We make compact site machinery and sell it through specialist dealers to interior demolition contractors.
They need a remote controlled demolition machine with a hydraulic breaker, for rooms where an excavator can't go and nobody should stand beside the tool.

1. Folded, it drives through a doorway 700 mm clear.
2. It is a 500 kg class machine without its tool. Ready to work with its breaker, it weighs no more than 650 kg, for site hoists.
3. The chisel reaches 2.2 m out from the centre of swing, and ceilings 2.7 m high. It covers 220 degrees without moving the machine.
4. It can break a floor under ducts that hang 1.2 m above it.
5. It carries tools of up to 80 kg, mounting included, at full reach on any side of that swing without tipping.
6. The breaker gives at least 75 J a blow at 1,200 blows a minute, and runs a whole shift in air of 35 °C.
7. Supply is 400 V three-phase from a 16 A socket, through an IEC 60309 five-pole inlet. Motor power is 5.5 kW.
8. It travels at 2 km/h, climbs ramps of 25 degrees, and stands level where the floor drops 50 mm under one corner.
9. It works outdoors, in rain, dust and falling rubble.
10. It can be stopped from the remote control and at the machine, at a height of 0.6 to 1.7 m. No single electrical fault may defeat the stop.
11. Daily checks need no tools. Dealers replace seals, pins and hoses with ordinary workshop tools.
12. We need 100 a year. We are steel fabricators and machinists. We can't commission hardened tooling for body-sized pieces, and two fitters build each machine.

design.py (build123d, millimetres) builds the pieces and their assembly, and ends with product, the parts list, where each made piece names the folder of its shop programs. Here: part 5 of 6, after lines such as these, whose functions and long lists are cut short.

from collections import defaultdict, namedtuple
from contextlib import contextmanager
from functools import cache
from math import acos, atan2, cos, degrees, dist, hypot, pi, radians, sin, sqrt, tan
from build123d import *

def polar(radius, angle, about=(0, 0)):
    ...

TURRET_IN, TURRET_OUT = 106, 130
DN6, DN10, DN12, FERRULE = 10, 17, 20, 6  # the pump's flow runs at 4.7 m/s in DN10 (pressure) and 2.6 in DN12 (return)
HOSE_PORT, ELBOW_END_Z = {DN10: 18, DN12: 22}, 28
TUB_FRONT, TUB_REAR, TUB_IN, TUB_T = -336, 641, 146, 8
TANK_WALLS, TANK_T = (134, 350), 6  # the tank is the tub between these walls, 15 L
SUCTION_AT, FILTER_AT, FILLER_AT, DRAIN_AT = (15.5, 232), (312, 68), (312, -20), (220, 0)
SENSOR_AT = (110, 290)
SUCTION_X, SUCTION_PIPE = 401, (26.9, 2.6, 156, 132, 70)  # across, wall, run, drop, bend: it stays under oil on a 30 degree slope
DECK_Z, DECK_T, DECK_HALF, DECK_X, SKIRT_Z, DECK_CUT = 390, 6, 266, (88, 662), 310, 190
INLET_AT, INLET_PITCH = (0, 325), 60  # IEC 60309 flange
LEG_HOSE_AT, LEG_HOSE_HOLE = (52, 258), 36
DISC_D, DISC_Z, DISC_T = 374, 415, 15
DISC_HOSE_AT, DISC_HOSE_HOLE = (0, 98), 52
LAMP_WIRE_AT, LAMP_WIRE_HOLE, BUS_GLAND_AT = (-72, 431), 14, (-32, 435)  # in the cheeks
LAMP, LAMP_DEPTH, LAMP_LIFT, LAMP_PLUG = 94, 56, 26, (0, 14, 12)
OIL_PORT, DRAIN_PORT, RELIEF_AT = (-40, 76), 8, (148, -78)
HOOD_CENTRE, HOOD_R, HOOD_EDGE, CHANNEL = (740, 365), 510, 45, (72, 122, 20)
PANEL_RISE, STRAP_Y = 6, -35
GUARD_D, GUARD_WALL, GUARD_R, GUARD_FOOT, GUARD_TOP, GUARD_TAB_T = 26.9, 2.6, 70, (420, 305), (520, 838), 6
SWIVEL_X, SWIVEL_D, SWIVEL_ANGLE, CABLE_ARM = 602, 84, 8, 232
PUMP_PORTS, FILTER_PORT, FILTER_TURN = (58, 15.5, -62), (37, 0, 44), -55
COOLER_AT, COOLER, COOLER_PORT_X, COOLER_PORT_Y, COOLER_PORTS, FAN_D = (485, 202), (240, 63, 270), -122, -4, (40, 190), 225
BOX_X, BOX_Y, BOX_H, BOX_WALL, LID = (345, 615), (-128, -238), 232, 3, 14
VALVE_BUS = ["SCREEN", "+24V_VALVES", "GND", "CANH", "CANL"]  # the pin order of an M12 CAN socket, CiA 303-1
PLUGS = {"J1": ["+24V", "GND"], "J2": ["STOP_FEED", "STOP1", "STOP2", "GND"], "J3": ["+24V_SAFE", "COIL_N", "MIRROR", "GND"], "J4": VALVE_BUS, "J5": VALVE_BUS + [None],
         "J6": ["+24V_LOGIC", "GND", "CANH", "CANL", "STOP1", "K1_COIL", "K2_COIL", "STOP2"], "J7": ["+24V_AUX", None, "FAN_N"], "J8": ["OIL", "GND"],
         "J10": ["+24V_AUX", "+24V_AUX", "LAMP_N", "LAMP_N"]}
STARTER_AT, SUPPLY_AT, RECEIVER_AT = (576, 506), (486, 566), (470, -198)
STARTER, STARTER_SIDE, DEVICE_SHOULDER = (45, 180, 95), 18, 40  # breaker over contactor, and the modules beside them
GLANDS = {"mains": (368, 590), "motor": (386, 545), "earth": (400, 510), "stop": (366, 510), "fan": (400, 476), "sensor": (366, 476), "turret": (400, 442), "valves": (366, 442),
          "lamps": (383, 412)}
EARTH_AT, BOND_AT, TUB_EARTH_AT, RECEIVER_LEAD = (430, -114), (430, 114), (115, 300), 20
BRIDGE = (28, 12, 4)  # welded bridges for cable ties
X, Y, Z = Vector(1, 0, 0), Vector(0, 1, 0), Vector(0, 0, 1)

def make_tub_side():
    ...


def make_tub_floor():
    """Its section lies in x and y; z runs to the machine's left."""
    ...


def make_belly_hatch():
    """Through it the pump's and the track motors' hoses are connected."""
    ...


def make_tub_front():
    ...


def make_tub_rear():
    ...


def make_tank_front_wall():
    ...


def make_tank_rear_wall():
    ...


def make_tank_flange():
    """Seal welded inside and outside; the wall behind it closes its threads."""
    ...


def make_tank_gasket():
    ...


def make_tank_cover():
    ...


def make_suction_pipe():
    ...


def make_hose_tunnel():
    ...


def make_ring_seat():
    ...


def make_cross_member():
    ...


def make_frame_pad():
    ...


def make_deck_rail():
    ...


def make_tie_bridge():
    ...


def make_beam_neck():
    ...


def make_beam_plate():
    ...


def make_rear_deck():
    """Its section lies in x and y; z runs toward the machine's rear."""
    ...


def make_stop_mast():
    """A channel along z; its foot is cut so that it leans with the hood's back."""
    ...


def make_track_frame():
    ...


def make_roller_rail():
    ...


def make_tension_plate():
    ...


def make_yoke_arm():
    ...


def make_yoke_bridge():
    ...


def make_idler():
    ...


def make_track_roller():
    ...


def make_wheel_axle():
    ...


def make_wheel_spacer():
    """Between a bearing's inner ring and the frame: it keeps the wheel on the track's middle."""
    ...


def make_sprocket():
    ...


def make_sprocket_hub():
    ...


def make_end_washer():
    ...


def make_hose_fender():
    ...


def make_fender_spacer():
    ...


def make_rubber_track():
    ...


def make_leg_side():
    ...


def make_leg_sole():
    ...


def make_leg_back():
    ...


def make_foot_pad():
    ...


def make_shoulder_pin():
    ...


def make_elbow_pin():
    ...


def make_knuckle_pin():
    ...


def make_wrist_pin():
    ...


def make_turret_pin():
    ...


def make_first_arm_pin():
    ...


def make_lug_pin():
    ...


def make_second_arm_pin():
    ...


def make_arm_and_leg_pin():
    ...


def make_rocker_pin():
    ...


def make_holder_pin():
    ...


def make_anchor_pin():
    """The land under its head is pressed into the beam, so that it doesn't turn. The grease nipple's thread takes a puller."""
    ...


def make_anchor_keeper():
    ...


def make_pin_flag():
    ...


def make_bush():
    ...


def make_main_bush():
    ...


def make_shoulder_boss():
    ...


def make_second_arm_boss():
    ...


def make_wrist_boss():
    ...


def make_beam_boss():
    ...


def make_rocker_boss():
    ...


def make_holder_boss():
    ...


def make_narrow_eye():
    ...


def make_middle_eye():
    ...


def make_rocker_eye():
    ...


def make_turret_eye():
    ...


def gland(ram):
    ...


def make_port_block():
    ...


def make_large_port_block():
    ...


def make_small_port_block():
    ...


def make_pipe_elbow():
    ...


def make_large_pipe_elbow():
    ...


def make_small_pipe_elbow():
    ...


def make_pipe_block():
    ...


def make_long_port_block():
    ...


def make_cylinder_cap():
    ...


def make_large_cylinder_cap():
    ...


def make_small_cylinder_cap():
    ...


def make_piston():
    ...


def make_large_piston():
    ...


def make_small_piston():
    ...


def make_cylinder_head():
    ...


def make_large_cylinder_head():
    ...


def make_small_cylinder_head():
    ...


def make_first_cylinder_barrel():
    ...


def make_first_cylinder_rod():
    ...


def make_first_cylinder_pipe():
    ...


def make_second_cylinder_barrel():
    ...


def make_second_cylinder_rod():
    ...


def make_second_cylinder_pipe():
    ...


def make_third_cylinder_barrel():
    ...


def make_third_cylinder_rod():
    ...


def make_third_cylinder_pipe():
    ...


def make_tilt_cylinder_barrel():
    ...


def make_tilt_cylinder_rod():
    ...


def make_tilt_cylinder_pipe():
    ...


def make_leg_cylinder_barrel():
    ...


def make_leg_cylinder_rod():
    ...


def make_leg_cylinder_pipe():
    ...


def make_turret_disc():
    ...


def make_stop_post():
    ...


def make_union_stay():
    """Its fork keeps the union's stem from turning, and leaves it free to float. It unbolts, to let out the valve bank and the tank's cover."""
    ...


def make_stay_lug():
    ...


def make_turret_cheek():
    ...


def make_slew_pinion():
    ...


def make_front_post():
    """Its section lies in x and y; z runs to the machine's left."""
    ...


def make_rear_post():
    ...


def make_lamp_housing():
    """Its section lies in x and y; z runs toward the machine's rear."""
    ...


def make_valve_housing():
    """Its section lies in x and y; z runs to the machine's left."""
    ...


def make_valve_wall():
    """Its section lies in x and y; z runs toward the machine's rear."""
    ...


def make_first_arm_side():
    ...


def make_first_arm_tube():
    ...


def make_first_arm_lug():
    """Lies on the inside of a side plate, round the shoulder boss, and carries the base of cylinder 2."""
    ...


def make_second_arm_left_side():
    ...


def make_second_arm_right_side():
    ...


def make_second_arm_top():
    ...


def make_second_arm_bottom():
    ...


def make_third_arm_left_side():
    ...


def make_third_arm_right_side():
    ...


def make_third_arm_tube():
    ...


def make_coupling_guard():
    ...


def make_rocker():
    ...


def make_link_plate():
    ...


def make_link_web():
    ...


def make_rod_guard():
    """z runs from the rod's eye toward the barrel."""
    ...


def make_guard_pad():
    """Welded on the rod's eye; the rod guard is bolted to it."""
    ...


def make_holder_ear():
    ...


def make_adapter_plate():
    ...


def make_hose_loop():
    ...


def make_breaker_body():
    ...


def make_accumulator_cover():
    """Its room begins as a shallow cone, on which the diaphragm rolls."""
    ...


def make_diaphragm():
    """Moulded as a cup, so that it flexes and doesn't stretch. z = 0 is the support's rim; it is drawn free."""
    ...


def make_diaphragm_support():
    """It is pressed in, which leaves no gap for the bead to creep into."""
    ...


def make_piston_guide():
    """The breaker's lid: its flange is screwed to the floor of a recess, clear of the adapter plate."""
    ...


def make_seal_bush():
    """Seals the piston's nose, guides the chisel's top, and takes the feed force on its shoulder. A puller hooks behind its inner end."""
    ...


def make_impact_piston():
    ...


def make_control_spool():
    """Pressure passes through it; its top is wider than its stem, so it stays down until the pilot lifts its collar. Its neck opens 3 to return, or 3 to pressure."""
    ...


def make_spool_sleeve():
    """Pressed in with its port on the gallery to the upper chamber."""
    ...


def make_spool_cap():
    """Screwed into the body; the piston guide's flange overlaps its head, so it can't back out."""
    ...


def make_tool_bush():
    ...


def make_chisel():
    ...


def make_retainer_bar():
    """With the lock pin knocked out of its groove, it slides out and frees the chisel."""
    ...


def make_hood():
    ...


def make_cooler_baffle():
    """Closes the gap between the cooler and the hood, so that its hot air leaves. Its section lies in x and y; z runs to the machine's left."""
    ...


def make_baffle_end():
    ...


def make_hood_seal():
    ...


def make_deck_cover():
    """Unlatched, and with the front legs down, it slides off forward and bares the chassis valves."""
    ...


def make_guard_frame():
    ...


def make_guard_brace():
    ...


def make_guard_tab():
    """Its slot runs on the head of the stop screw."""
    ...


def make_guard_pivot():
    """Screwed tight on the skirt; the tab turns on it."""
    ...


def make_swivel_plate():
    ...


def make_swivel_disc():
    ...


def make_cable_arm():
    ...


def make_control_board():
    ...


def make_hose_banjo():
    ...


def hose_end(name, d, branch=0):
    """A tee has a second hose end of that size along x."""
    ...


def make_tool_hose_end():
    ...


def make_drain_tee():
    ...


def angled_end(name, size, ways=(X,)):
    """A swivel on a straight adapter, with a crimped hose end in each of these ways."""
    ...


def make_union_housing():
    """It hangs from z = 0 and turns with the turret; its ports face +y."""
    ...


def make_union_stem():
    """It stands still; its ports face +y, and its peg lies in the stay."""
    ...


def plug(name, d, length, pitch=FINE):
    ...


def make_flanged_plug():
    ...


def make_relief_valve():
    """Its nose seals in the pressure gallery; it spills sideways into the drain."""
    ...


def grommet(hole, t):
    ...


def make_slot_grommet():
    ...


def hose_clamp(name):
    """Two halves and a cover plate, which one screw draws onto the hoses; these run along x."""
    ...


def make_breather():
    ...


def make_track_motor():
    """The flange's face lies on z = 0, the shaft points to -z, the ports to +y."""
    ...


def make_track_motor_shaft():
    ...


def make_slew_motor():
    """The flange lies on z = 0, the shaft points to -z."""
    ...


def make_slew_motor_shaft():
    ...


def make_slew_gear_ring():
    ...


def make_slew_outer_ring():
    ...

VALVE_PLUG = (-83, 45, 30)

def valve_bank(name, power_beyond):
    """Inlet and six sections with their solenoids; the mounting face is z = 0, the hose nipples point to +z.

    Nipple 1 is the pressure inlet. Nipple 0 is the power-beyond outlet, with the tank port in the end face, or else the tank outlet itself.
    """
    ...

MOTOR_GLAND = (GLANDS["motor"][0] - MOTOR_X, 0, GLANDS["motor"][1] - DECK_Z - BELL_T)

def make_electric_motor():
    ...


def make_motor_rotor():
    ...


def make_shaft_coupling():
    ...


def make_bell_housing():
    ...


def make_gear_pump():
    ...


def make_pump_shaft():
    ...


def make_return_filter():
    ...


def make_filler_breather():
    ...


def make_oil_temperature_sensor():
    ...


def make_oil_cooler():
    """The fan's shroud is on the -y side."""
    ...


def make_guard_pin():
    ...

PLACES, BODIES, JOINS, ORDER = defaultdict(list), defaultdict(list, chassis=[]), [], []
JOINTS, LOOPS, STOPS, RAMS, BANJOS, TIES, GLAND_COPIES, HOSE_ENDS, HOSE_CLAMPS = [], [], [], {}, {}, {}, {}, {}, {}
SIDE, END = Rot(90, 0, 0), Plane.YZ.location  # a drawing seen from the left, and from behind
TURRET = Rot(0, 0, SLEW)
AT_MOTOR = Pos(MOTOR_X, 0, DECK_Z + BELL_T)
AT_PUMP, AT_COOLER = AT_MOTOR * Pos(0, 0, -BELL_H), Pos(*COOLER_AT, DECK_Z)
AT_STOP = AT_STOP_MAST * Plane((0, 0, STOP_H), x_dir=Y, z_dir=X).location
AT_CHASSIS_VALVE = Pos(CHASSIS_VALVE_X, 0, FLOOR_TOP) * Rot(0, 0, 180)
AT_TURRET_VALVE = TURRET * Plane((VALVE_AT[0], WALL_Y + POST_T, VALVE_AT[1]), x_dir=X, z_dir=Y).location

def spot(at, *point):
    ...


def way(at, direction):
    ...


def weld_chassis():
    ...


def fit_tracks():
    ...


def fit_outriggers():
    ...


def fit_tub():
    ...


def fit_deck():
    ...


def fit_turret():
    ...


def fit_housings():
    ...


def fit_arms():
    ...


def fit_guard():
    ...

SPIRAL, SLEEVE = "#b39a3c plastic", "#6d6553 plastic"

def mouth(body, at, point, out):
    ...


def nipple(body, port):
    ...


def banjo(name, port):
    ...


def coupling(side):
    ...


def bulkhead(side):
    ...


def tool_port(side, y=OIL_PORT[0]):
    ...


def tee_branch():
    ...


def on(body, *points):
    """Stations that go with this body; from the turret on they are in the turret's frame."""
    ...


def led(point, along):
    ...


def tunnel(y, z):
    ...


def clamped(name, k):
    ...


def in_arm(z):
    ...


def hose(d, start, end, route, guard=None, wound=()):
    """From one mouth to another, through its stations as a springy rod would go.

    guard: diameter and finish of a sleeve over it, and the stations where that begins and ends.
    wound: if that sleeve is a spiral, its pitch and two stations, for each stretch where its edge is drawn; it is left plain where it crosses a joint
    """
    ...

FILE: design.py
def hoses():
    """Each stretch that crosses a joint is as long as the ends of all strokes ask; with the arm folded and the legs up, the slack stands in loops."""
    strap = [(x, STRAP_Y, z) for x, z in (polar(HOOD_R - CHANNEL[2] + 7, a, HOOD_CENTRE) for a in (177, 160, 143, 126))]
    return [
        *hose(34, mouth("chassis", END, (*SUCTION_AT, SUCTION_X), Z), mouth("chassis", AT_PUMP, (-PUMP_PORTS[0], *PUMP_PORTS[1:]), -X), []),
        # 20 L/min at 4.7 m/s: from the pump to the chassis valves, and on through the rotary union to the arm's
        *hose(DN10, nipple("chassis", 1), HOSE_ENDS["pump"], on("chassis", (-88, -36, 220), (-26, -81, 248), (90, -101, 227)) + tunnel(-100, 222) + on("chassis", (379, -103, 222),
              (488, -121, 229), (566, -90, 234))),
        *hose(DN10, nipple("chassis", 0), HOSE_ENDS["stem pressure"], on("chassis", (-109, 20, 184), (-139, 54, 243), (-139, 89, 262), (-119, 118, 268), (-87, 132, 265),
              (-50, 124, 256))),
        *hose(DN10, HOSE_ENDS["housing pressure"], nipple("turret", 1), on("turret", (-13, 93, 372), (-10, 103, 410), (-11, 120, 436), (-14, 149, 460), (-20, 179, 480),
              (-27, 205, 498), (-39, 227, 532), (-50, 225, 563), (-58, 205, 587))),
        # and back at 2.6 m/s through union, tee, cooler and filter
        *hose(DN12, nipple("turret", 0), HOSE_ENDS["housing return"], on("turret", (-59, 206, 627), (-51, 235, 603), (-36, 245, 568), (-14, 222, 520), (-5, 195, 498),
              (3, 159, 475), (7, 124, 448), (11, 100, 411))),
        *hose(DN12, HOSE_ENDS["stem return"], HOSE_ENDS["tee in"], on("chassis", (-68, 114, 229), (-73, 134, 186), (-66, 116, 130))),
        *hose(DN12, HOSE_ENDS["tee out"], HOSE_ENDS["cooler in"], on("chassis", (-49, -88, 111), (-25, -114, 133), (12, -114, 163), (52, -83, 186), (121, -51, 202))
              + tunnel(-50, 203) + on("chassis", (385, -49, 210), (426, -40, 253), (417, -11, 329), (384, 29, 378), (356, 79, 415))),
        *hose(DN12, HOSE_ENDS["cooler out"], HOSE_ENDS["filter"], on("chassis", (342, 46, 549))),
        # tracks
        *hose(DN6, nipple("chassis", 2), banjo("left track", 1), on("chassis", (-112, 1, 212), (-13, -70, 228), (70, -92, 205)) + tunnel(-93, 197) + on("chassis", (368, -95, 196),
              (433, -109, 182))),
        *hose(DN6, nipple("chassis", 3), banjo("left track", 0), on("chassis", (-124, -25, 183), (-76, -52, 213), (-8, -68, 216), (68, -81, 205), (123, -81, 192))
              + tunnel(-81, 190) + on("chassis", (357, -80, 189))),
        *hose(DN6, nipple("chassis", 4), banjo("right track", 1), on("chassis", (-129, 2, 230), (-46, -42, 250), (69, -71, 213)) + tunnel(-71, 201)
              + on("chassis", (374, -66, 199), (428, 4, 183))),
        *hose(DN6, nipple("chassis", 5), banjo("right track", 0), on("chassis", (-143, -30, 214), (-104, -56, 239), (-29, -75, 214), (49, -67, 178), (116, -67, 184))
              + tunnel(-68, 187) + on("chassis", (360, -56, 188), (377, 1, 186), (389, 60, 180))),
        # outriggers: 345 to 420 outside the tub, arched clear of the beam plate's edge
        *hose(DN6, nipple("chassis", 6), banjo("rear left leg cylinder", 1), on("chassis", (-170, 3, 211), (-110, -52, 262), (0, -85, 260), (101, -83, 233)) + tunnel(-82, 229)
              + on("chassis", (420, -84, 234), (551, -80, 247)) + led((646, -57, 258), (1, 0.3, 0.45)) + on("chassis", (732, -29, 277), (755, -40, 260), (753, -136, 215))
              + on("rear left leg cylinder", (738, -176, 242))),
        *hose(DN6, nipple("chassis", 7), banjo("rear left leg cylinder", 0), on("chassis", (-160, -44, 225), (-73, -97, 248), (71, -92, 217)) + tunnel(-84, 212)
              + on("chassis", (410, -86, 207), (567, -75, 208)) + led((646, -46, 262), (1, 0.3, 0.45)) + on("chassis", (726, 0, 291), (754, 1, 280), (775, -79, 231),
              (773, -148, 238))),
        *hose(DN6, nipple("chassis", 8), banjo("rear right leg cylinder", 0), on("chassis", (-181, 3, 225), (-73, -45, 261), (60, -64, 238)) + tunnel(-64, 230)
              + on("chassis", (398, -67, 232), (533, -48, 249), (595, 27, 252)) + led((646, 57, 258), (1, 0.2, 0.2)) + on("chassis", (731, 51, 272), (751, 54, 261),
              (757, 120, 202), (738, 162, 219))),
        *hose(DN6, nipple("chassis", 9), banjo("rear right leg cylinder", 1), on("chassis", (-188, -31, 219), (-119, -69, 256), (-8, -93, 234), (100, -74, 218)) + tunnel(-69, 216)
              + on("chassis", (387, -72, 217), (490, -75, 229), (555, -39, 242)) + led((646, 46, 262), (1, 0.2, 0.2)) + on("chassis", (730, 37, 287), (752, 37, 279),
              (774, 114, 207), (772, 164, 216)) + on("rear right leg cylinder", (771, 188, 256))),
        *hose(DN6, nipple("chassis", 10), banjo("front left leg cylinder", 0), on("chassis", (-235, 9, 193), (-277, -44, 225), (-293, -54, 240))
              + led((-341, -57, 264), (-1, -0.1, 0.3)) + on("chassis", (-417, -51, 277), (-448, -56, 259), (-452, -118, 201), (-433, -161, 218))),
        *hose(DN6, nipple("chassis", 11), banjo("front left leg cylinder", 1), on("chassis", (-247, -28, 212)) + led((-341, -53, 254), (-1, -0.1, 0.3))
              + on("chassis", (-445, -34, 275), (-468, -124, 205), (-466, -171, 220))),
        *hose(DN6, nipple("chassis", 12), banjo("front right leg cylinder", 1), on("chassis", (-259, 24, 187), (-307, 59, 242)) + led((-341, 57, 258), (-1, -0.3, 0.45))
              + on("chassis", (-428, 29, 276), (-450, 40, 259), (-447, 137, 215)) + on("front right leg cylinder", (-432, 181, 246))),
        *hose(DN6, nipple("chassis", 13), banjo("front right leg cylinder", 0), on("chassis", (-258, -7, 194), (-303, 46, 245)) + led((-341, 46, 262), (-1, -0.3, 0.45))
              + on("chassis", (-421, 2, 293), (-452, 3, 279), (-470, 69, 233)) + on("front right leg cylinder", (-468, 148, 238))),
        # slew motor
        *hose(DN6, nipple("turret", 12), banjo("slew", 0), on("turret", (94, 224, 606), (107, 221, 539), (123, 169, 481), (149, 85, 442), (159, -3, 466), (119, -55, 550),
              (57, -60, 597))),
        *hose(DN6, nipple("turret", 13), banjo("slew", 1), on("turret", (90, 210, 578), (105, 205, 505), (130, 163, 458), (155, 106, 435), (172, 38, 448), (171, -9, 487),
              (148, -41, 546), (93, -66, 597))),
        # cylinder 1
        *hose(DN6, nipple("turret", 10), banjo("cylinder 1", 0), on("turret", (69, 230, 605), (90, 225, 518), (108, 135, 489)) + on("cylinder 1", (123, 57, 561))),
        *hose(DN6, nipple("turret", 11), banjo("cylinder 1", 1), on("turret", (75, 221, 575), (117, 207, 501), (150, 124, 486)) + on("cylinder 1", (177, 59, 550))),
        # cylinder 2
        *hose(DN6, nipple("turret", 7), banjo("cylinder 2", 0), on("turret", (17, 212, 580), (23, 221, 508), (-22, 163, 436)) + clamped("disc", 0) + on("turret", (-128, 146, 433),
              (-170, 111, 459), (-189, 76, 493), (-197, 46, 534), (-198, 26, 573)) + on("cylinder 2", (-182, 4, 634), (-149, -9, 667), (-113, -18, 663)), (30, SLEEVE, 6, 10)),
        *hose(DN6, nipple("turret", 6), banjo("cylinder 2", 1), on("turret", (22, 222, 611), (41, 228, 522), (-2, 152, 440)) + clamped("disc", 1) + on("turret", (-135, 124, 438),
              (-177, 82, 491), (-190, 37, 600)) + on("cylinder 2", (-169, 26, 670), (-110, 22, 702))),
        # cylinder 3: 965 and 1020 from the post's clamp into arm 2, for a span of 775 at full reach
        *hose(DN6, nipple("turret", 8), banjo("cylinder 3", 0), on("turret", (43, 210, 621), (63, 231, 566), (84, 200, 508), (96, 156, 472), (107, 102, 446), (114, 40, 428),
              (114, -25, 421), (105, -83, 432)) + clamped("post", 0) + on("turret", (89, -83, 548), (5, -66, 580)) + on("first arm", (-120, -62, 601), (-160, -68, 656),
              (-141, -73, 728), (-55, -73, 773), (33, -69, 777), (121, -58, 778), (216, -29, 815)) + on("second arm", (246, -2, 889)) + in_arm(-7)
              + on("second arm", (166, 6, 963), (131, 9, 964)), (24, SLEEVE, 13, 19)),
        *hose(DN6, nipple("turret", 9), banjo("cylinder 3", 1), on("turret", (43, 201, 587), (63, 215, 536), (77, 195, 495), (101, 146, 454), (116, 100, 437), (128, 51, 429),
              (137, -15, 422), (135, -66, 421), (114, -107, 432)) + clamped("post", 1) + on("turret", (86, -79, 568), (-42, -59, 563)) + on("first arm", (-169, -62, 604),
              (-178, -57, 704), (-59, -52, 786), (125, -40, 803)) + on("second arm", (233, -13, 872)) + in_arm(7) + on("second arm", (100, -11, 976))
              + on("cylinder 3", (53, -20, 991)), (24, SLEEVE, 13, 18)),
        # tilt cylinder: 700 to the first clamp on arm 2 for a span of 570, and 440 over the knuckle for one of 405
        *hose(DN6, nipple("turret", 5), banjo("tilt cylinder", 0), on("turret", (-18, 226, 616)) + on("first arm", (-35, 252, 720), (-5, 205, 778), (55, 145, 794),
              (166, 102, 768), (255, 84, 770)) + on("second arm", (286, 67, 817)) + clamped("flank 1", 0) + clamped("flank 2", 0) + clamped("flank 3", 0)
              + on("second arm", (-164, 81, 1142), (-227, 156, 1184), (-269, 158, 1250)) + on("third arm", (-318, 88, 1267)) + clamped("arm 3", 0)
              + on("third arm", (-449, 65, 1210), (-503, 54, 1206)) + on("tilt cylinder", (-536, 30, 1172))),
        *hose(DN6, nipple("turret", 4), banjo("tilt cylinder", 1), on("first arm", (-38, 245, 670), (-46, 249, 721), (1, 189, 794), (48, 150, 805), (172, 104, 779),
              (259, 91, 787)) + on("second arm", (291, 71, 834)) + clamped("flank 1", 1) + clamped("flank 2", 1) + clamped("flank 3", 1) + on("second arm", (-153, 77, 1159),
              (-217, 143, 1197), (-266, 149, 1263)) + on("third arm", (-320, 89, 1284)) + clamped("arm 3", 1) + on("third arm", (-457, 54, 1214))
              + on("tilt cylinder", (-492, -12, 1190))),
        # breaker, pressure: 1170 for a span of 980, in a spiral guard where it lies over arm 2
        *hose(DN10, nipple("turret", 2), bulkhead(1), on("first arm", (-68, 265, 675), (-80, 266, 771), (14, 192, 862), (148, 144, 903)) + on("second arm", (261, 76, 968),
              (258, 0, 1040), (127, -49, 1102), (39, -59, 1113)), (23, "black plastic", 1, 9), [(20, 1, 4), (20, 5, 9)]),
        *hose(DN12, coupling(1), tool_port(1), on("second arm", (-382, -72, 1335)) + on("third arm", (-512, -76, 1300), (-610, -84, 1228), (-685, -94, 1141), (-740, -107, 1042),
              (-776, -122, 902)) + on("tool", (-767, -108, 782))),
        # breaker, return: 775 to the first clamp for a span of 555, in one sleeve with the tilt cylinder's hoses
        *hose(DN10, nipple("turret", 3), bulkhead(-1), on("turret", (-36, 248, 631)) + on("first arm", (-39, 264, 728), (17, 193, 799), (126, 128, 785), (265, 96, 773))
              + on("second arm", (312, 73, 833)) + clamped("flank 1", 2) + clamped("flank 2", 2) + on("second arm", (14, 62, 1099), (-49, 78, 1131)), (46, SLEEVE, 2, 4)),
        *hose(DN12, coupling(-1), tool_port(-1), on("third arm", (-371, 71, 1321), (-468, 85, 1282), (-583, 142, 1222), (-667, 189, 1165), (-744, 214, 1092), (-802, 202, 985))
              + on("tool", (-808, 160, 872), (-773, 108, 770)), (28, SPIRAL, 1, 8), [(28, 1, 6), (28, 7, 8)]),
        # breaker, drain of the pilot, the nose seals and the relief valve into the tee behind the return coupling
        *hose(12, tee_branch(), tool_port(-1, DRAIN_PORT), on("second arm", (-277, 190, 1245)) + on("third arm", (-349, 220, 1171), (-490, 223, 1180), (-616, 235, 1183),
              (-696, 243, 1133), (-764, 227, 1026), (-783, 181, 925)) + on("tool", (-733, 100, 800))),
        # the rubber strap over the hood, and the cord that ties up the trailing cable
        *hose(12, None, None, on("chassis", *strap) + on("guard frame", (GUARD_TOP[0] - 8, STRAP_Y, GUARD_TOP[1] - 12))),
        *hose(6, None, None, on("guard frame", *[(*polar(CABLE_ARM + r, SWIVEL_ANGLE, (SWIVEL_X, 0)), z) for r, z in ((12, 846), (14, 778), (-2, 700), (-34, 698), (-36, 778), (-22, 865))])),
    ]

# ================================================================ wiring
def harnesses():
    back, shoulder = BOX_Y[0], BOX_Y[0] - BOX_WALL - DEVICE_SHOULDER
    phases = [("L1", "brown"), ("L2", "black"), ("L3", "grey")]
    bus = list(zip(VALVE_BUS, ("screen", "red", "black", "white", "blue"), (0, 1.25, 1.25, 0.05, 0.05)))

    def socket(ref):
        return {"board": "Control board-1", "ref": ref, "fitted_in_place": True}

    def terminals(unit, at, x, row, reach=34):
        return {"on": unit, "by": "ferrule", "at": [at[0] + x, shoulder, at[1] + reach * row], "out": [0, -1, 0], "row": [1, 0, 0], "pitch": 7}

    def starter(x, row):
        return terminals("Motor starter-1", STARTER_AT, x, row, STARTER[1] / 2 - 10)

    def gland(name):
        return {"by": GLAND_COPIES[name], "at": [GLANDS[name][0], back + 7, GLANDS[name][1]], "along": [0, 1, 0]}

    def outer_gland(name, after):
        piece, number = GLAND_COPIES[name].split("-")
        at = PLACES[piece][int(number) - 1]
        return {"by": GLAND_COPIES[name], "at": spot(at, 0, 0, 7), "along": way(at, Z), "after": after}

    def tie(name, d):
        return {"tie": TIES[name][0], "at": spot(TIES[name][1], 0, BRIDGE[1] + d / 2 + 0.2), "along": way(TIES[name][1], X)}

    def lead(unit, at, point, out):
        return {"on": unit, "by": "lead", "at": spot(at, *point), "out": way(at, out)}

    def valve_plug(unit, at):
        return {"on": unit, "by": "M12 5", "at": spot(at, *VALVE_PLUG), "out": way(at, Y), "row": way(at, X)}

    def cable(name, after, kind, d, a, b, holds, run, cores, pins=None):
        cores = [[net, str(pin), str(k), colour, amps] for k, (pin, (net, colour, amps)) in enumerate(zip(pins or range(1, 6), cores), 1)]
        return {"name": name, "after": after, "ends": {"a": a, "b": b}, "holds": holds, "runs": [["a", *run, "b"]], "cables": [{"kind": kind, "d": d, "from": "a", "to": "b", "cores": cores}]}

    def wired(name, a, b, run, wires, amps):
        return {"name": name, "after": "Radio receiver-1", "ends": {"a": a, "b": b}, "runs": [["a", *run, "b"]],
                "wires": [[net, f"a.{k}", f"b.{k}", size, amps] for k, (net, size) in enumerate(wires, 1)]}

    def on_turret(*points):
        return [spot(TURRET, *p) for p in points]

    inlet = {"on": "Mains inlet-1", "by": "screw", "at": [TUB_REAR - 9, INLET_AT[0] - 14, INLET_AT[1]], "out": [0, -1, 0], "row": [0, 0, 1], "pitch": 4}
    lamps, later = PLACES["Work lamp"], {"after": "@deck"}
    return [
        cable("Mains", "Mains inlet-1", "5x2.5 cable", 10.6, inlet, starter(6, 1) | later,
              {"g0": outer_gland("inlet", "@inlet box"), "t1": tie("mains 1", 10.6), "t2": tie("mains 2", 10.6), "g": gland("mains") | later},
              [54, "g0", 119, "t1", 91, "t2", 420, [392, -112, 325], [374, -75, 385], [350, -55, 480], [360, -62, 570], "g", 325, [380, -202, 593], [440, -218, 598], [530, -218, 598]],
              [*[(*p, 12) for p in phases], ("N", "blue", 0.8), ("PE", "green-yellow", 0)]),
        cable("Motor", "@electrical box", "4x1.5 cable", 8, starter(14, -1), lead("Electric motor-1", AT_MOTOR, MOTOR_GLAND, -Y), {"g": gland("motor")},
              [355, [540, -220, 424], [470, -222, 480], [410, -210, 532], "g", 123], [*[(net, p[1], 11) for net, p in zip("UVW", phases)], ("PE", "green-yellow", 0)]),
        {"name": "Earth", "after": "@electrical box", "holds": {"g": gland("earth")}, "runs": [["a", 240, [520, -200, 505], [420, -194, 514], "g", 165, [402, -85, 470], [400, -100, 402], "b"]],
         "ends": {"a": terminals("Motor starter-1", STARTER_AT, -24, -1, 15), "b": {"on": "Earth screw-2", "by": "ring M6", "at": [*EARTH_AT, DECK_Z + 1], "out": [-1, 0, 0], "row": [0, 0, 1]}},
         "wires": [["PE", "a.1", "b.1", "4 mm2 green-yellow"]]},
        {"name": "Tub earth", "after": "Earth screw-1", "holds": {"t": tie("tub earth", 4.2)}, "wires": [["PE", "a.1", "b.1", "4 mm2 green-yellow"]],
         "runs": [["a", 122, [610, 128, 345], "t", 258, [400, 128, 335], [378, 116, 375], "b"]],
         "ends": {"a": {"on": "Earth screw-1", "by": "ring M6", "at": [TUB_REAR - 1, *TUB_EARTH_AT], "out": [-0.28, 0, 0.96], "row": [0.96, 0, 0.28]},
                  "b": {"on": "Earth screw-3", "by": "ring M6", "at": [*BOND_AT, DECK_Z + 1], "out": [-1, 0, 0], "row": [0, 0, 1], "after": "Earth screw-3"}}},
        wired("Supply in", starter(-24, 1), terminals("Power supply-1", SUPPLY_AT, 15, 1), [70], [("L1", "1 mm2 brown 600 V"), ("N", "1 mm2 blue 600 V")], 0.8),
        wired("Supply out", terminals("Power supply-1", SUPPLY_AT, -10, -1), socket("J1"), [95, [500, -192, 508]], [("+24V", "1 mm2 red"), ("GND", "1 mm2 black")], 5.9),
        wired("Contactor", socket("J3"), terminals("Motor starter-1", STARTER_AT, -23, -1, 50) | {"row": [0, 0, 1]}, [115, [520, -196, 475]],
              [(net, "AWG24 " + colour) for net, colour in zip(PLUGS["J3"], ("red", "violet", "white", "black"))], 0.15),
        {"name": "Receiver", "after": "Radio receiver-1", "runs": [{"via": ["a", 175, [465, -204, 535], [488, -200, 580], "b"], "cover": "twisted"}],
         "ends": {"a": socket("J6"), "b": lead("Radio receiver-1", Pos(*RECEIVER_AT, DECK_Z + BOX_H), (RECEIVER_LEAD, 0, 0), -Z)},
         "wires": [[net, f"a.{k}", f"b.{k}", "AWG24 " + colour, 0.1]
                   for k, (net, colour) in enumerate(zip(PLUGS["J6"], ("red", "black", "white", "blue", "orange", "yellow", "violet", "grey")), 1)]},
        cable("Stop button", "@deck", "4x0.34 cable", 5.2, socket("J2"), lead("Stop button-1", AT_STOP, (0, 0, -36), -Z),
              {"g": gland("stop"), "t": tie("stop", 5.2), "t2": tie("stop 2", 5.2), "g2": outer_gland("deck", "@deck"), "t3": tie("stop 3", 5.2)},
              [170, [420, -195, 496], [380, -190, 506], "g", 300, [362, -76, 480], [384, -88, 400], [410, -115, 355], "t", 180, [595, -125, 360], "t2", 220, [612, 0, 370], [622, 66, 350], "g2", 153, "t3",
               235, [552, 98, 620], [520, 122, 660]], [(net, colour, 0.03) for net, colour in zip(PLUGS["J2"], ("brown", "white", "black", "blue"))]),
        cable("Fan", "@electrical box", "2x0.34 cable", 4.5, socket("J7"), lead("Oil cooler-1", AT_COOLER, (-FAN_D / 2, -52, COOLER[2] / 2), -X), {"g": gland("fan"), "t": tie("fan", 4.5)},
              [230, [480, -205, 432], [415, -195, 468], "g", 250, [385, -50, 455], [380, 40, 425], "t", 195, [385, 135, 415], [345, 150, 490]], [("+24V_AUX", "brown", 1.5), ("FAN_N", "blue", 1.5)], (1, 3)),
        cable("Oil sensor", "@deck", "2x0.25 cable", 4.2, socket("J8"), lead("Oil temperature sensor-1", END, (*SENSOR_AT, TANK_WALLS[1] + TANK_T + 28), Z),
              {"g": gland("sensor"), "t": tie("sensor", 4.2)}, [140, [402, -182, 460], "g", 270, [362, -30, 455], [380, 35, 392], "t", 120, [395, 65, 278]], [("OIL", "brown", 0.01), ("GND", "blue", 0.01)]),
        cable("Chassis valves", "@deck", "2x2x0.34 screened twisted pair cable", 5.7, socket("J4"), valve_plug("Valve bank-1", AT_CHASSIS_VALVE),
              {"g": gland("valves"), "t1": tie("valves 1", 5.7), "t2": tie("valves 2", 5.7)},
              [178, [400, -200, 442], "g", 178, [368, -62, 400], "t1", 440, [392, -76, 266], [355, -88, 249], [125, -88, 249], "t2", 175, [-62, -126, 105]], bus),
        # the turret's two harnesses rise side by side through the union's bore, and twist there
        cable("Arm valves", "@deck", "2x2x0.34 screened twisted pair robot cable", 5.7, socket("J5"),
              valve_plug("Arm valve bank-1", AT_TURRET_VALVE) | {"after": "@valve housing", "fitted_in_place": True},
              {"g": gland("turret"), "t1": tie("turret 1", 5.7), "t2": tie("turret 2", 5.7), "g2": outer_gland("cheek", "@turret")},
              [260, [430, -200, 428], "g", 192, [392, -40, 405], "t1", 615, [388, -42, 270], [355, -62, 254], [135, -62, 254], [102, -20, 190], [96, 10, 110], [58, 10, 62], "t2",
               398, [3, 4, 215], [0, 3, 400], *on_turret((-14, 8, 438)), "g2", 135, *on_turret((-55, 116, 470))], bus),
        {"name": "Lamps", "after": "@deck",
         "ends": {"a": socket("J10"),
                  "left": lead("Work lamp-1", lamps[0], LAMP_PLUG, Y) | {"by": "Deutsch 2", "row": way(lamps[0], X), "after": "@lamp housing", "fitted_in_place": True},
                  "right": lead("Work lamp-2", lamps[1], LAMP_PLUG, Y) | {"by": "Deutsch 2", "row": way(lamps[1], X), "after": "@valve housing", "fitted_in_place": True}},
         "holds": {"g": gland("lamps"), "t1": tie("lamps 1", 4.8), "t2": tie("lamps 2", 4.8), "t3": tie("lamps 3", 4.8) | {"after": "@turret"},
                   "tl": tie("left lamp", 4) | {"after": "@lamp housing"}, "tr": tie("right lamp", 4) | {"after": "@valve housing"}},
         "runs": [["a", 150, [430, -180, 408], "g"], *[{"via": via, "cover": "braid"} for via in (
             ["g", 145, [383, -70, 400], "t1", 565, [385, -58, 270], [355, -76, 255], [135, -76, 255], [100, -40, 190], [98, -12, 110], [58, -12, 70], "t2", 346, [3, -4, 215], [-3, -3, 400], "t3"],
             ["t3", 245, *on_turret((-71, -28, 429), (-72, -66, 431), (-62, -100, 480)), "tl", 155, *on_turret((-56, -90, 612), (-48, -78, 640)), "left"],
             ["t3", 166, *on_turret((-71, 28, 429), (-72, 66, 431), (-78, 96, 440)), "tr", 140, *on_turret((-95, 100, 560)), "right"])]],
         "wires": [[net, f"a.{k + n}", f"{lamp}.{pin}", f"AWG22 flex {colour}", 0.75] for n, lamp in enumerate(("left", "right"))
                   for net, k, pin, colour in (("+24V_AUX", 1, 1, "red"), ("LAMP_N", 3, 2, "grey"))]}]


# ================================================================ the list of pieces
S355, S235, ALLOY = "structural steel S355", "mild steel S235", "alloy steel 42CrMo4"
YELLOW, GREY, BLACK, IRON, RUBBER = "#e6a817 paint", "#5c5b5c paint", "#2b2a2b paint", "#54483f paint", "black rubber"
MADE = [
    (S355, GREY, ["Tub side", "Tub floor", "Tub front", "Tub rear", "Tank front wall", "Tank rear wall", "Hose tunnel", "Ring seat", "Cross member", "Frame pad",
     "Deck rail", "Tie bridge", "Beam neck", "Beam plate", "Beam boss", "Roller rail", "Tension plate", "Yoke arm", "Yoke bridge", "Turret disc", "Turret cheek",
     "Stop post", "Union stay", "Stay lug", "Belly hatch", "Tank flange", "Tank cover", "Holder ear", "Adapter plate", "Leg side", "Foot pad"]),
    (S235, GREY, ["Rear deck", "Track frame", "Leg sole", "Hose loop", "Suction pipe", "Stop mast"]),
    (S355, YELLOW, ["Leg back", "First arm tube", "Shoulder boss", "Second arm boss", "Third arm tube", "Rocker boss", "Wrist boss", "Link plate", "Link web",
     "Holder boss"]),
    (S355, YELLOW, ["First arm side", "First arm lug", "Second arm left side", "Second arm right side", "Second arm top", "Second arm bottom", "Third arm left side",
     "Third arm right side", "Rocker"]),
    (S235, YELLOW, ["Coupling guard", "Lamp housing", "Front post", "Rear post", "Valve housing"]),
    (S355, BLACK, ["Sprocket", "Sprocket hub", "Hose fender", "Narrow eye", "Middle eye", "Rocker eye", "Turret eye", "Cylinder cap", "Large cylinder cap", "Small cylinder cap",
     "Port block", "Large port block", "Small port block", "Pipe block", "Long port block", "Pipe elbow", "Large pipe elbow", "Small pipe elbow",
     "First cylinder barrel", "Second cylinder barrel", "Third cylinder barrel", "Tilt cylinder barrel",
     "Leg cylinder barrel", "First cylinder pipe", "Second cylinder pipe", "Third cylinder pipe", "Tilt cylinder pipe", "Leg cylinder pipe"]),
    (S235, BLACK, ["Valve wall", "Cooler baffle", "Baffle end", "Rod guard", "Guard pad", "Guard frame", "Guard brace", "Guard tab", "Swivel plate", "Swivel disc", "Cable arm"]),
    (S355, "chrome", ["First cylinder rod", "Second cylinder rod", "Third cylinder rod", "Tilt cylinder rod", "Leg cylinder rod"]),
    (S355, "zinc steel", ["Pin flag", "End washer", "Fender spacer", "Anchor keeper", "Wheel spacer", "Guard pivot"]),
    (ALLOY, "zinc steel", ["Shoulder pin", "Elbow pin", "Knuckle pin", "Wrist pin", "Turret pin", "First arm pin", "Lug pin", "Second arm pin", "Arm and leg pin",
     "Rocker pin", "Holder pin", "Anchor pin", "Wheel axle"]),
    (ALLOY, "blackened steel", ["Accumulator cover", "Diaphragm support", "Piston guide", "Impact piston", "Control spool", "Spool sleeve", "Spool cap", "Seal bush", "Tool bush",
     "Chisel", "Retainer bar"]),
    ("steel C45", BLACK, ["Idler", "Track roller"]),
    ("ductile iron", "blackened steel", ["Piston", "Large piston", "Small piston", "Cylinder head", "Large cylinder head", "Small cylinder head"]),
    ("phosphor bronze", "bronze", ["Bush", "Main bush"]),
    ("case-hardening steel 16MnCr5", "blackened steel", ["Slew pinion"]),
    ("ductile iron", IRON, ["Breaker body"]),
    ("ASA", "#e6a817 plastic", ["Hood", "Deck cover"]),
    ("rubber NBR", RUBBER, ["Diaphragm", "Tank gasket"]),
    ("foam", RUBBER, ["Hood seal"]),
    ("FR4", "green", ["Control board"]),
]
STANDARD = {
    "Cap screw M8x16, thread lock": "ISO4762 M8x16",
    "Cap screw M8x20, thread lock": "ISO4762 M8x20",
    "Cap screw M8x30, thread lock": "ISO4762 M8x30",
    "Cover screw 12.9, thread lock": "ISO4762 M8x30",
    "Cap screw M8x40, thread lock": "ISO4762 M8x40",
    "Cap screw M12x25, thread lock": "ISO4762 M12x25",
    "Cap screw M10x25, thread lock": "ISO4762 M10x25",
    "Cap screw M16x45, thread lock": "ISO4762 M16x45",
    "Cap screw M6x16": "ISO4762 M6x16",
    "Cap screw M6x10, thread lock": "ISO4762 M6x10",
    "Cap screw M6x25": "ISO4762 M6x25",
    "Cap screw M6x35": "ISO4762 M6x35",
    "Cap screw M6x35, thread lock": "ISO4762 M6x35",
    "Cap screw M4x10": "ISO4762 M4x10",
    "Cap screw M3x6": "ISO4762 M3x6",
    "Flag bolt, thread lock": "ISO4017 M8x14",
    "Blanking bolt, thread lock": "ISO4017 M8x8",
    "Bolt M8x16, thread lock": "ISO4017 M8x16",
    "Bolt M8x16, nylon patch": "ISO4017 M8x16",
    "Axle bolt, thread lock": "ISO4017 M8x25",
    "Bolt M12x40": "ISO4017 M12x40",
    "Bolt M12x50": "ISO4017 M12x50",
    "Countersunk screw M8x25, thread lock": "ISO10642 M8x25",
    "Countersunk screw M8x20, thread lock": "ISO10642 M8x20",
    "Lock nut M12": "ISO7040 M12",
    "Lock nut M6": "ISO7040 M6",
    "Nut M16": "ISO4032 M16",
    "Earth screw": "ISO4762 M6x10",
    "Tension stud": "ROD M16x130",
    "Cap ring": "ORING 19x3",
    "Bearing inner ring": "BEARING 6004",
    "Bearing outer ring": "BEARING 6004",
    "Small head ring": "ORING 35x3",
    "Head ring": "ORING 45x3",
    "Large head ring": "ORING 55x3",
}
# what it is sold as, material, finish, grams
UNITS = {
    "Rubber track": ("rubber track belt 130 x 72 x 27 with steel cords", "rubber", "black rubber", 11000),
    "Track motor": ("orbital wheel motor 125 cm3 with spring-applied disc brake 400 N m, counterbalance and brake release valve, 80 pilot, 25 mm keyed shaft", "cast iron", "#2b2a2b paint", 7400),
    "Track motor shaft": ("orbital wheel motor 125 cm3 with spring-applied disc brake 400 N m, counterbalance and brake release valve, 80 pilot, 25 mm keyed shaft", "steel", "steel", 600),
    "Slew motor": ("orbital hydraulic motor 80 cm3 with spring-applied disc brake 250 N m, brake release valve and crossover reliefs, SAE A flange, 25 mm keyed shaft", "cast iron", "#596384 paint", 7400),
    "Slew motor shaft": ("orbital hydraulic motor 80 cm3 with spring-applied disc brake 250 N m, brake release valve and crossover reliefs, SAE A flange, 25 mm keyed shaft", "steel", "steel", 500),
    "Slew gear ring": ("sealed four-point ball slewing bearing 372 x 44, inside gear module 3, 92 teeth", "steel", "blackened steel", 6800),
    "Slew outer ring": ("sealed four-point ball slewing bearing 372 x 44, inside gear module 3, 92 teeth", "steel", "blackened steel", 8000),
    "Electric motor": ("induction motor 5.5 kW 400 V 1450 rpm, IEC 112 B5", "aluminium", "#46607a paint", 26000),
    "Motor rotor": ("induction motor 5.5 kW 400 V 1450 rpm, IEC 112 B5", "steel", "steel", 10000),
    "Shaft coupling": ("jaw coupling size 28 with keyed hubs", "aluminium", "aluminium", 700),
    "Bell housing": ("bell housing 250 for a group 2 pump", "aluminium", "aluminium", 2200),
    "Gear pump": ("gear pump group 2, 14 cm3, 250 bar", "aluminium", "aluminium", 3000),
    "Pump shaft": ("gear pump group 2, 14 cm3, 250 bar", "steel", "steel", 200),
    "Valve bank": ("proportional valve bank, six sections with load-holding checks, relief at 180 bar, power-beyond outlet, CAN drivers 24 V 30 W", "cast iron", "#38383b paint", 9500),
    "Arm valve bank": ("proportional valve bank, six sections with load-holding checks and port reliefs, slew spool 2.5 L/min, relief at 180 bar, open centre to its tank outlet, CAN drivers 24 V 30 W with bus terminator",
                       "cast iron", "#38383b paint", 9500),
    "Return filter": ("tank-top return filter 10 micron 40 L/min", "aluminium", "aluminium", 800),
    "Filler breather": ("filler breather with dipstick M20x1.5", "PA6", "black plastic", 80),
    "Oil temperature sensor": ("NTC oil temperature sensor M12x1.5", "brass", "brass", 50),
    "Oil cooler": ("oil cooler 0.1 kW/K (4 kW at 40 K) with bypass valve and brushless fan 24 V 35 W", "aluminium", "#2b2a2b paint", 5400),
    "Hose banjo": ("banjo hose end M12x1.5 with sealing rings and hose-burst valve", "steel", "zinc steel", 60),
    "Tool hose end": ("crimped hose end M16x1.5 with sealing ring", "steel", "zinc steel", 130),
    "Drain tee": ("adjustable run tee M16x1.5 with sealing ring and two crimped hose ends", "steel", "zinc steel", 170),
    "Return tee": ("swivel branch tee on a straight adapter M22x1.5, with sealing ring and two crimped hose ends DN12", "steel", "zinc steel", 290),
    "Elbow hose end DN10": ("crimped 90 degree swivel hose end DN10 on a straight adapter M18x1.5 with sealing ring", "steel", "zinc steel", 170),
    "Elbow hose end DN12": ("crimped 90 degree swivel hose end DN12 on a straight adapter M22x1.5 with sealing ring", "steel", "zinc steel", 230),
    "Straight hose end DN10": ("crimped hose end DN10, M18x1.5 with sealing ring", "steel", "zinc steel", 140),
    "Straight hose end DN12": ("crimped hose end DN12, M22x1.5 with sealing ring", "steel", "zinc steel", 160),
    "Union housing": ("hydraulic rotary union, two passages DN12, 250 bar, with seals, bearings and a 24 mm cable bore", "steel", "blackened steel", 4500),
    "Union stem": ("hydraulic rotary union, two passages DN12, 250 bar, with seals, bearings and a 24 mm cable bore", "steel", "steel", 2000),
    "Gallery plug": ("taper plug DIN 906 M12x1.5, sealant coated", "steel", "blackened steel", 6),
    "Small gallery plug": ("taper plug DIN 906 M8x1, sealant coated", "steel", "blackened steel", 2),
    "Flanged plug": ("flanged socket plug M12x1.5 x 8 with captive seal", "steel", "zinc steel", 11),
    "Gas valve": ("accumulator charging valve M12x1.5 with seal and cap", "steel", "blackened steel", 8),
    "Relief valve": ("cartridge relief valve M20x1.5, 160 bar, with seals", "steel", "blackened steel", 70),
    "Hose grommet": ("grommet for a 36 hole in 8 mm plate", "rubber NBR", "black rubber", 5),
    "Disc grommet": ("grommet for a 52 hole in 15 mm plate", "rubber NBR", "black rubber", 10),
    "Slot grommet": ("oval grommet for a 64 x 36 slot in 6 mm plate", "rubber NBR", "black rubber", 7),
    "Cheek grommet": ("grommet for a 14 hole in 12 mm plate", "rubber NBR", "black rubber", 2),
    "Twin clamp": ("twin hose clamp DIN 3015-3 for 2 x 10, with cover plate", "PP", "black plastic", 40),
    "Triple clamp": ("multi-line hose clamp for 17, 10 and 10, with cover plate", "PP", "black plastic", 70),
    "Guard pin": ("self-locking ball lock pin 10 x 15 with button head", "stainless steel 304", "steel", 40),
    "Breather": ("sintered breather M12x1.5", "brass", "brass", 14),
    "Lock pin": ("spring pin ISO 8752 6 x 90", "spring steel", "blackened steel", 12),
    "Weld nut": ("weld nut DIN 929 M8", "steel", "#5c5b5c paint", 6),
    "Large washer": ("large washer ISO 7093 8.4 x 24 x 2", "steel", "zinc steel", 6),
    "Tail seal": ("high-speed rod seal 30 x 38 x 6, PTFE on NBR", "rubber NBR", "black rubber", 3),
    "Nose seal": ("high-speed rod seal 35 x 43 x 6, PTFE on NBR", "rubber NBR", "black rubber", 4),
    "Tool coupling": ("flat-face bulkhead coupling ISO 16028 size 10, mated pair", "steel", "zinc steel", 750),
    "Bulkhead nut": ("bulkhead lock nut M20x1.5", "steel", "zinc steel", 20),
    "Grease nipple": ("grease nipple DIN 71412 A M8", "steel", "zinc steel", 4),
    "Rod seal": ("rod seal 30 x 38 x 6, NBR", "rubber NBR", "black rubber", 3),
    "Wiper": ("rod wiper 30 x 38 x 5/8, NBR", "rubber NBR", "black rubber", 3),
    "Small rod seal": ("rod seal 25 x 33 x 6, NBR", "rubber NBR", "black rubber", 2),
    "Small wiper": ("rod wiper 25 x 33 x 5/8, NBR", "rubber NBR", "black rubber", 2),
    "Piston seal": ("piston seal 50 x 42 x 6, NBR", "rubber NBR", "black rubber", 4),
    "Large piston seal": ("piston seal 60 x 52 x 6, NBR", "rubber NBR", "black rubber", 5),
    "Small piston seal": ("piston seal 40 x 32 x 6, NBR", "rubber NBR", "black rubber", 3),
    "Back-up ring": ("back-up ring 45.2 x 50 x 1.4, PTFE, scarf cut", "PTFE", "white plastic", 1.1),
    "Large back-up ring": ("back-up ring 55.2 x 60 x 1.4, PTFE, scarf cut", "PTFE", "white plastic", 1.3),
    "Small back-up ring": ("back-up ring 35.2 x 40 x 1.4, PTFE, scarf cut", "PTFE", "white plastic", 0.9),
    "Work lamp": ("LED work lamp 24 V 18 W, IP67", "aluminium", "#2b2a2b paint", 480),
    "Lamp lens": ("LED work lamp 24 V 18 W, IP67", "glass", "#d5dbe2 plastic", 70),
    "Electrical box": ("enclosure 270 x 232 x 110, IP66, with brass inserts and a breather", "PC V0", "light grey plastic", 850),
    "Box lid": ("enclosure lid 270 x 232 with gasket", "PC V0", "light grey plastic", 300),
    "Motor starter": ("motor starter 5.5 kW 400 V, wired on its adapter 63 x 180 x 95: lockable motor breaker, contactor with 24 V coil and mirror contact, phase-sequence relay, fuse, N and PE terminals",
                      "PA6 V0", "grey plastic", 950),
    "Power supply": ("power supply 230 V to 24 V 150 W, class II", "PC V0", "dark grey plastic", 310),
    "Mains gland": ("cable gland M20x1.5 for 10 to 14", "PA6", "black plastic", 10),
    "Motor gland": ("cable gland M20x1.5 for 6 to 10", "PA6", "black plastic", 10),
    "Bus gland": ("cable gland M16x1.5 for 5 to 8", "PA6", "black plastic", 10),
    "Cable gland": ("cable gland M12x1.5 for 2 to 5", "PA6", "black plastic", 4),
    "Control gland": ("cable gland M12x1.5 for 3 to 6", "PA6", "black plastic", 4),
    "Earth lock washer": ("serrated lock washer DIN 6798 A 6.4", "steel", "zinc steel", 0.4),
    "Radio receiver": ("radio remote control receiver with CAN and two separate monitored stop relays (6 A, PL d), 24 V 2 W", "PC", "dark grey plastic", 220),
    "Mains inlet": ("appliance inlet IEC 60309 16 A 400 V 3P+N+E", "PA6 V0", "red plastic", 170),
    "Inlet back box": ("terminal box 102 x 76 x 26 for a flanged inlet, with gasket and brass inserts, IP67", "PA6 V0", "grey plastic", 90),
    "Stop button": ("emergency stop button 22 mm, two separate positive-opening NC contacts, IP67", "PA6", "red plastic", 45),
    "Stop button nut": ("lock nut M22x1.5", "PA6", "black plastic", 4),
    "Rubber buffer": ("rubber buffer 20 x 36 with M8 stud", "rubber", "black rubber", 25),
    "Hood latch": ("rubber draw latch 100 with keeper", "rubber", "black rubber", 35),
    "Cover latch": ("rubber draw latch 150 with keeper", "rubber", "black rubber", 45),
    "Side reflector": ("self-adhesive side reflector 84 x 38", "acrylic", "#6b2e1c plastic", 14),
    "Cable clamp": ("clamp block for a 14 mm trailing cable", "PA6", "black plastic", 25),
}


def copies(piece, shape):
    return [at * shape for at in PLACES[piece]]


if __name__ == "__main__":
    for stage in (weld_chassis, fit_tracks, fit_tub, fit_outriggers, fit_deck, fit_turret, fit_guard, fit_arms, fit_housings):
        stage()

    assembly = Compound(children=[
        *copies("Tub side", make_tub_side()),  # Tub side
        *copies("Tub floor", make_tub_floor()),  # Tub floor
        *copies("Tub front", make_tub_front()),  # Tub front
        *copies("Tub rear", make_tub_rear()),  # Tub rear
        *copies("Tank front wall", make_tank_front_wall()),  # Tank front wall
        *copies("Tank rear wall", make_tank_rear_wall()),  # Tank rear wall
        *copies("Hose tunnel", make_hose_tunnel()),  # Hose tunnel
        *copies("Ring seat", make_ring_seat()),  # Ring seat
        *copies("Cross member", make_cross_member()),  # Cross member
        *copies("Frame pad", make_frame_pad()),  # Frame pad
        *copies("Deck rail", make_deck_rail()),  # Deck rail
        *copies("Tie bridge", make_tie_bridge()),  # Tie bridge
        *copies("Beam neck", make_beam_neck()),  # Beam neck
        *copies("Beam plate", make_beam_plate()),  # Beam plate
        *copies("Beam boss", make_beam_boss()),  # Beam boss
        *copies("Roller rail", make_roller_rail()),  # Roller rail
        *copies("Tension plate", make_tension_plate()),  # Tension plate
        *copies("Yoke arm", make_yoke_arm()),  # Yoke arm
        *copies("Yoke bridge", make_yoke_bridge()),  # Yoke bridge
        *copies("Turret disc", make_turret_disc()),  # Turret disc
        *copies("Turret cheek", make_turret_cheek()),  # Turret cheek
        *copies("Stop post", make_stop_post()),  # Stop post
        *copies("Union stay", make_union_stay()),  # Union stay
        *copies("Stay lug", make_stay_lug()),  # Stay lug
        *copies("Belly hatch", make_belly_hatch()),  # Belly hatch
        *copies("Tank flange", make_tank_flange()),  # Tank flange
        *copies("Tank cover", make_tank_cover()),  # Tank cover
        *copies("Holder ear", make_holder_ear()),  # Holder ear
        *copies("Adapter plate", make_adapter_plate()),  # Adapter plate
        *copies("Leg side", make_leg_side()),  # Leg side
        *copies("Foot pad", make_foot_pad()),  # Foot pad
        *copies("Rear deck", make_rear_deck()),  # Rear deck
        *copies("Track frame", make_track_frame()),  # Track frame
        *copies("Leg sole", make_leg_sole()),  # Leg sole
        *copies("Hose loop", make_hose_loop()),  # Hose loop
        *copies("Suction pipe", make_suction_pipe()),  # Suction pipe
        *copies("Stop mast", make_stop_mast()),  # Stop mast
        *copies("Leg back", make_leg_back()),  # Leg back
        *copies("First arm tube", make_first_arm_tube()),  # First arm tube
        *copies("Shoulder boss", make_shoulder_boss()),  # Shoulder boss
        *copies("Second arm boss", make_second_arm_boss()),  # Second arm boss
        *copies("Third arm tube", make_third_arm_tube()),  # Third arm tube
        *copies("Rocker boss", make_rocker_boss()),  # Rocker boss
        *copies("Wrist boss", make_wrist_boss()),  # Wrist boss
        *copies("Link plate", make_link_plate()),  # Link plate
        *copies("Link web", make_link_web()),  # Link web
        *copies("Holder boss", make_holder_boss()),  # Holder boss
        *copies("First arm side", make_first_arm_side()),  # First arm side
        *copies("First arm lug", make_first_arm_lug()),  # First arm lug
        *copies("Second arm left side", make_second_arm_left_side()),  # Second arm left side
        *copies("Second arm right side", make_second_arm_right_side()),  # Second arm right side
        *copies("Second arm top", make_second_arm_top()),  # Second arm top
        *copies("Second arm bottom", make_second_arm_bottom()),  # Second arm bottom
        *copies("Third arm left side", make_third_arm_left_side()),  # Third arm left side
        *copies("Third arm right side", make_third_arm_right_side()),  # Third arm right side
        *copies("Rocker", make_rocker()),  # Rocker
        *copies("Coupling guard", make_coupling_guard()),  # Coupling guard
        *copies("Lamp housing", make_lamp_housing()),  # Lamp housing
        *copies("Front post", make_front_post()),  # Front post
        *copies("Rear post", make_rear_post()),  # Rear post
        *copies("Valve housing", make_valve_housing()),  # Valve housing
        *copies("Sprocket", make_sprocket()),  # Sprocket
        *copies("Sprocket hub", make_sprocket_hub()),  # Sprocket hub
        *copies("Narrow eye", make_narrow_eye()),  # Narrow eye
        *copies("Middle eye", make_middle_eye()),  # Middle eye
        *copies("Rocker eye", make_rocker_eye()),  # Rocker eye
        *copies("Turret eye", make_turret_eye()),  # Turret eye
        *copies("Cylinder cap", make_cylinder_cap()),  # Cylinder cap
        *copies("Large cylinder cap", make_large_cylinder_cap()),  # Large cylinder cap
        *copies("Small cylinder cap", make_small_cylinder_cap()),  # Small cylinder cap
        *copies("Port block", make_port_block()),  # Port block
        *copies("Pipe block", make_pipe_block()),  # Pipe block
        *copies("Large port block", make_large_port_block()),  # Large port block
        *copies("Small port block", make_small_port_block()),  # Small port block
        *copies("Long port block", make_long_port_block()),  # Long port block
        *copies("Pipe elbow", make_pipe_elbow()),  # Pipe elbow
        *copies("Large pipe elbow", make_large_pipe_elbow()),  # Large pipe elbow
        *copies("Small pipe elbow", make_small_pipe_elbow()),  # Small pipe elbow
        *copies("First cylinder barrel", make_first_cylinder_barrel()),  # First cylinder barrel
        *copies("Second cylinder barrel", make_second_cylinder_barrel()),  # Second cylinder barrel
        *copies("Third cylinder barrel", make_third_cylinder_barrel()),  # Third cylinder barrel
        *copies("Tilt cylinder barrel", make_tilt_cylinder_barrel()),  # Tilt cylinder barrel
        *copies("Leg cylinder barrel", make_leg_cylinder_barrel()),  # Leg cylinder barrel
        *copies("First cylinder pipe", make_first_cylinder_pipe()),  # First cylinder pipe
        *copies("Second cylinder pipe", make_second_cylinder_pipe()),  # Second cylinder pipe
        *copies("Third cylinder pipe", make_third_cylinder_pipe()),  # Third cylinder pipe
        *copies("Tilt cylinder pipe", make_tilt_cylinder_pipe()),  # Tilt cylinder pipe
        *copies("Leg cylinder pipe", make_leg_cylinder_pipe()),  # Leg cylinder pipe
        *copies("Valve wall", make_valve_wall()),  # Valve wall
        *copies("Cooler baffle", make_cooler_baffle()),  # Cooler baffle
        *copies("Baffle end", make_baffle_end()),  # Baffle end
        *copies("Rod guard", make_rod_guard()),  # Rod guard
        *copies("Guard pad", make_guard_pad()),  # Guard pad
        *copies("Guard frame", make_guard_frame()),  # Guard frame
        *copies("Guard brace", make_guard_brace()),  # Guard brace
        *copies("Guard tab", make_guard_tab()),  # Guard tab
        *copies("Swivel plate", make_swivel_plate()),  # Swivel plate
        *copies("Swivel disc", make_swivel_disc()),  # Swivel disc
        *copies("Cable arm", make_cable_arm()),  # Cable arm
        *copies("First cylinder rod", make_first_cylinder_rod()),  # First cylinder rod
        *copies("Second cylinder rod", make_second_cylinder_rod()),  # Second cylinder rod
        *copies("Third cylinder rod", make_third_cylinder_rod()),  # Third cylinder rod
        *copies("Tilt cylinder rod", make_tilt_cylinder_rod()),  # Tilt cylinder rod
        *copies("Leg cylinder rod", make_leg_cylinder_rod()),  # Leg cylinder rod
        *copies("Pin flag", make_pin_flag()),  # Pin flag
        *copies("End washer", make_end_washer()),  # End washer
        *copies("Hose fender", make_hose_fender()),  # Hose fender
        *copies("Fender spacer", make_fender_spacer()),  # Fender spacer
        *copies("Anchor keeper", make_anchor_keeper()),  # Anchor keeper
        *copies("Wheel spacer", make_wheel_spacer()),  # Wheel spacer
        *copies("Guard pivot", make_guard_pivot()),  # Guard pivot
        *copies("Diaphragm support", make_diaphragm_support()),  # Diaphragm support
        *copies("Shoulder pin", make_shoulder_pin()),  # Shoulder pin
        *copies("Elbow pin", make_elbow_pin()),  # Elbow pin
        *copies("Knuckle pin", make_knuckle_pin()),  # Knuckle pin
        *copies("Wrist pin", make_wrist_pin()),  # Wrist pin
        *copies("Turret pin", make_turret_pin()),  # Turret pin
        *copies("First arm pin", make_first_arm_pin()),  # First arm pin
        *copies("Lug pin", make_lug_pin()),  # Lug pin
        *copies("Second arm pin", make_second_arm_pin()),  # Second arm pin
        *copies("Arm and leg pin", make_arm_and_leg_pin()),  # Arm and leg pin
        *copies("Rocker pin", make_rocker_pin()),  # Rocker pin
        *copies("Holder pin", make_holder_pin()),  # Holder pin
        *copies("Anchor pin", make_anchor_pin()),  # Anchor pin
        *copies("Wheel axle", make_wheel_axle()),  # Wheel axle
        *copies("Accumulator cover", make_accumulator_cover()),  # Accumulator cover
        *copies("Piston guide", make_piston_guide()),  # Piston guide
        *copies("Impact piston", make_impact_piston()),  # Impact piston
        *copies("Control spool", make_control_spool()),  # Control spool
        *copies("Spool sleeve", make_spool_sleeve()),  # Spool sleeve
        *copies("Spool cap", make_spool_cap()),  # Spool cap
        *copies("Seal bush", make_seal_bush()),  # Seal bush
        *copies("Tool bush", make_tool_bush()),  # Tool bush
        *copies("Chisel", make_chisel()),  # Chisel
        *copies("Retainer bar", make_retainer_bar()),  # Retainer bar
        *copies("Idler", make_idler()),  # Idler
        *copies("Track roller", make_track_roller()),  # Track roller
        *copies("Piston", make_piston()),  # Piston
        *copies("Large piston", make_large_piston()),  # Large piston
        *copies("Small piston", make_small_piston()),  # Small piston
        *copies("Cylinder head", make_cylinder_head()),  # Cylinder head
        *copies("Large cylinder head", make_large_cylinder_head()),  # Large cylinder head
        *copies("Small cylinder head", make_small_cylinder_head()),  # Small cylinder head
        *copies("Bush", make_bush()),  # Bush
        *copies("Main bush", make_main_bush()),  # Main bush
        *copies("Slew pinion", make_slew_pinion()),  # Slew pinion
        *copies("Breaker body", make_breaker_body()),  # Breaker body
        *copies("Hood", make_hood()),  # Hood
        *copies("Deck cover", make_deck_cover()),  # Deck cover
        *copies("Diaphragm", make_diaphragm()),  # Diaphragm
        *copies("Tank gasket", make_tank_gasket()),  # Tank gasket
        *copies("Hood seal", make_hood_seal()),  # Hood seal
        *copies("Control board", make_control_board()),  # Control board
        *copies("Rubber track", make_rubber_track()),  # Rubber track
        *copies("Track motor", make_track_motor()),  # Track motor
        *copies("Track motor shaft", make_track_motor_shaft()),  # Track motor shaft
        *copies("Slew motor", make_slew_motor()),  # Slew motor
        *copies("Slew motor shaft", make_slew_motor_shaft()),  # Slew motor shaft
        *copies("Slew gear ring", make_slew_gear_ring()),  # Slew gear ring
        *copies("Slew outer ring", make_slew_outer_ring()),  # Slew outer ring
        *copies("Electric motor", make_electric_motor()),  # Electric motor
        *copies("Motor rotor", make_motor_rotor()),  # Motor rotor

        *copies("Shaft coupling", make_shaft_coupling()),  # Shaft coupling
        *copies("Bell housing", make_bell_housing()),  # Bell housing
        *copies("Gear pump", make_gear_pump()),  # Gear pump
        *copies("Pump shaft", make_pump_shaft()),  # Pump shaft
        *copies("Valve bank", valve_bank("Valve bank", True)),  # Valve bank
        *copies("Arm valve bank", valve_bank("Arm valve bank", False)),  # Arm valve bank
        *copies("Return filter", make_return_filter()),  # Return filter
        *copies("Filler breather", make_filler_breather()),  # Filler breather
        *copies("Oil temperature sensor", make_oil_temperature_sensor()),  # Oil temperature sensor
        *copies("Oil cooler", make_oil_cooler()),  # Oil cooler
        *copies("Hose banjo", make_hose_banjo()),  # Hose banjo
        *copies("Tool hose end", make_tool_hose_end()),  # Tool hose end
        *copies("Drain tee", make_drain_tee()),  # Drain tee
        *copies("Return tee", angled_end("Return tee", DN12, (X, -X))),  # Return tee
        *copies("Elbow hose end DN10", angled_end("Elbow hose end DN10", DN10)),  # Elbow hose end DN10
        *copies("Elbow hose end DN12", angled_end("Elbow hose end DN12", DN12)),  # Elbow hose end DN12
        *copies("Straight hose end DN10", hose_end("Straight hose end DN10", HOSE_PORT[DN10])),  # Straight hose end DN10
        *copies("Straight hose end DN12", hose_end("Straight hose end DN12", HOSE_PORT[DN12])),  # Straight hose end DN12
        *copies("Union housing", make_union_housing()),  # Union housing
        *copies("Union stem", make_union_stem()),  # Union stem
        *copies("Gallery plug", plug("Gallery plug", 12, 10)),  # Gallery plug
        *copies("Small gallery plug", plug("Small gallery plug", 8, 8, 1)),  # Small gallery plug
        *copies("Flanged plug", make_flanged_plug()),  # Flanged plug
        *copies("Gas valve", plug("Gas valve", 12, 12)),  # Gas valve
        *copies("Relief valve", make_relief_valve()),  # Relief valve
        *copies("Hose grommet", grommet(LEG_HOSE_HOLE, TUB_T)),  # Hose grommet
        *copies("Disc grommet", grommet(DISC_HOSE_HOLE, DISC_T)),  # Disc grommet
        *copies("Slot grommet", make_slot_grommet()),  # Slot grommet
        *copies("Cheek grommet", grommet(LAMP_WIRE_HOLE, (TURRET_OUT - TURRET_IN) / 2)),  # Cheek grommet
        *copies("Twin clamp", hose_clamp("Twin clamp")),  # Twin clamp
        *copies("Triple clamp", hose_clamp("Triple clamp")),  # Triple clamp
        *copies("Guard pin", make_guard_pin()),  # Guard pin
        *copies("Breather", make_breather()),  # Breather
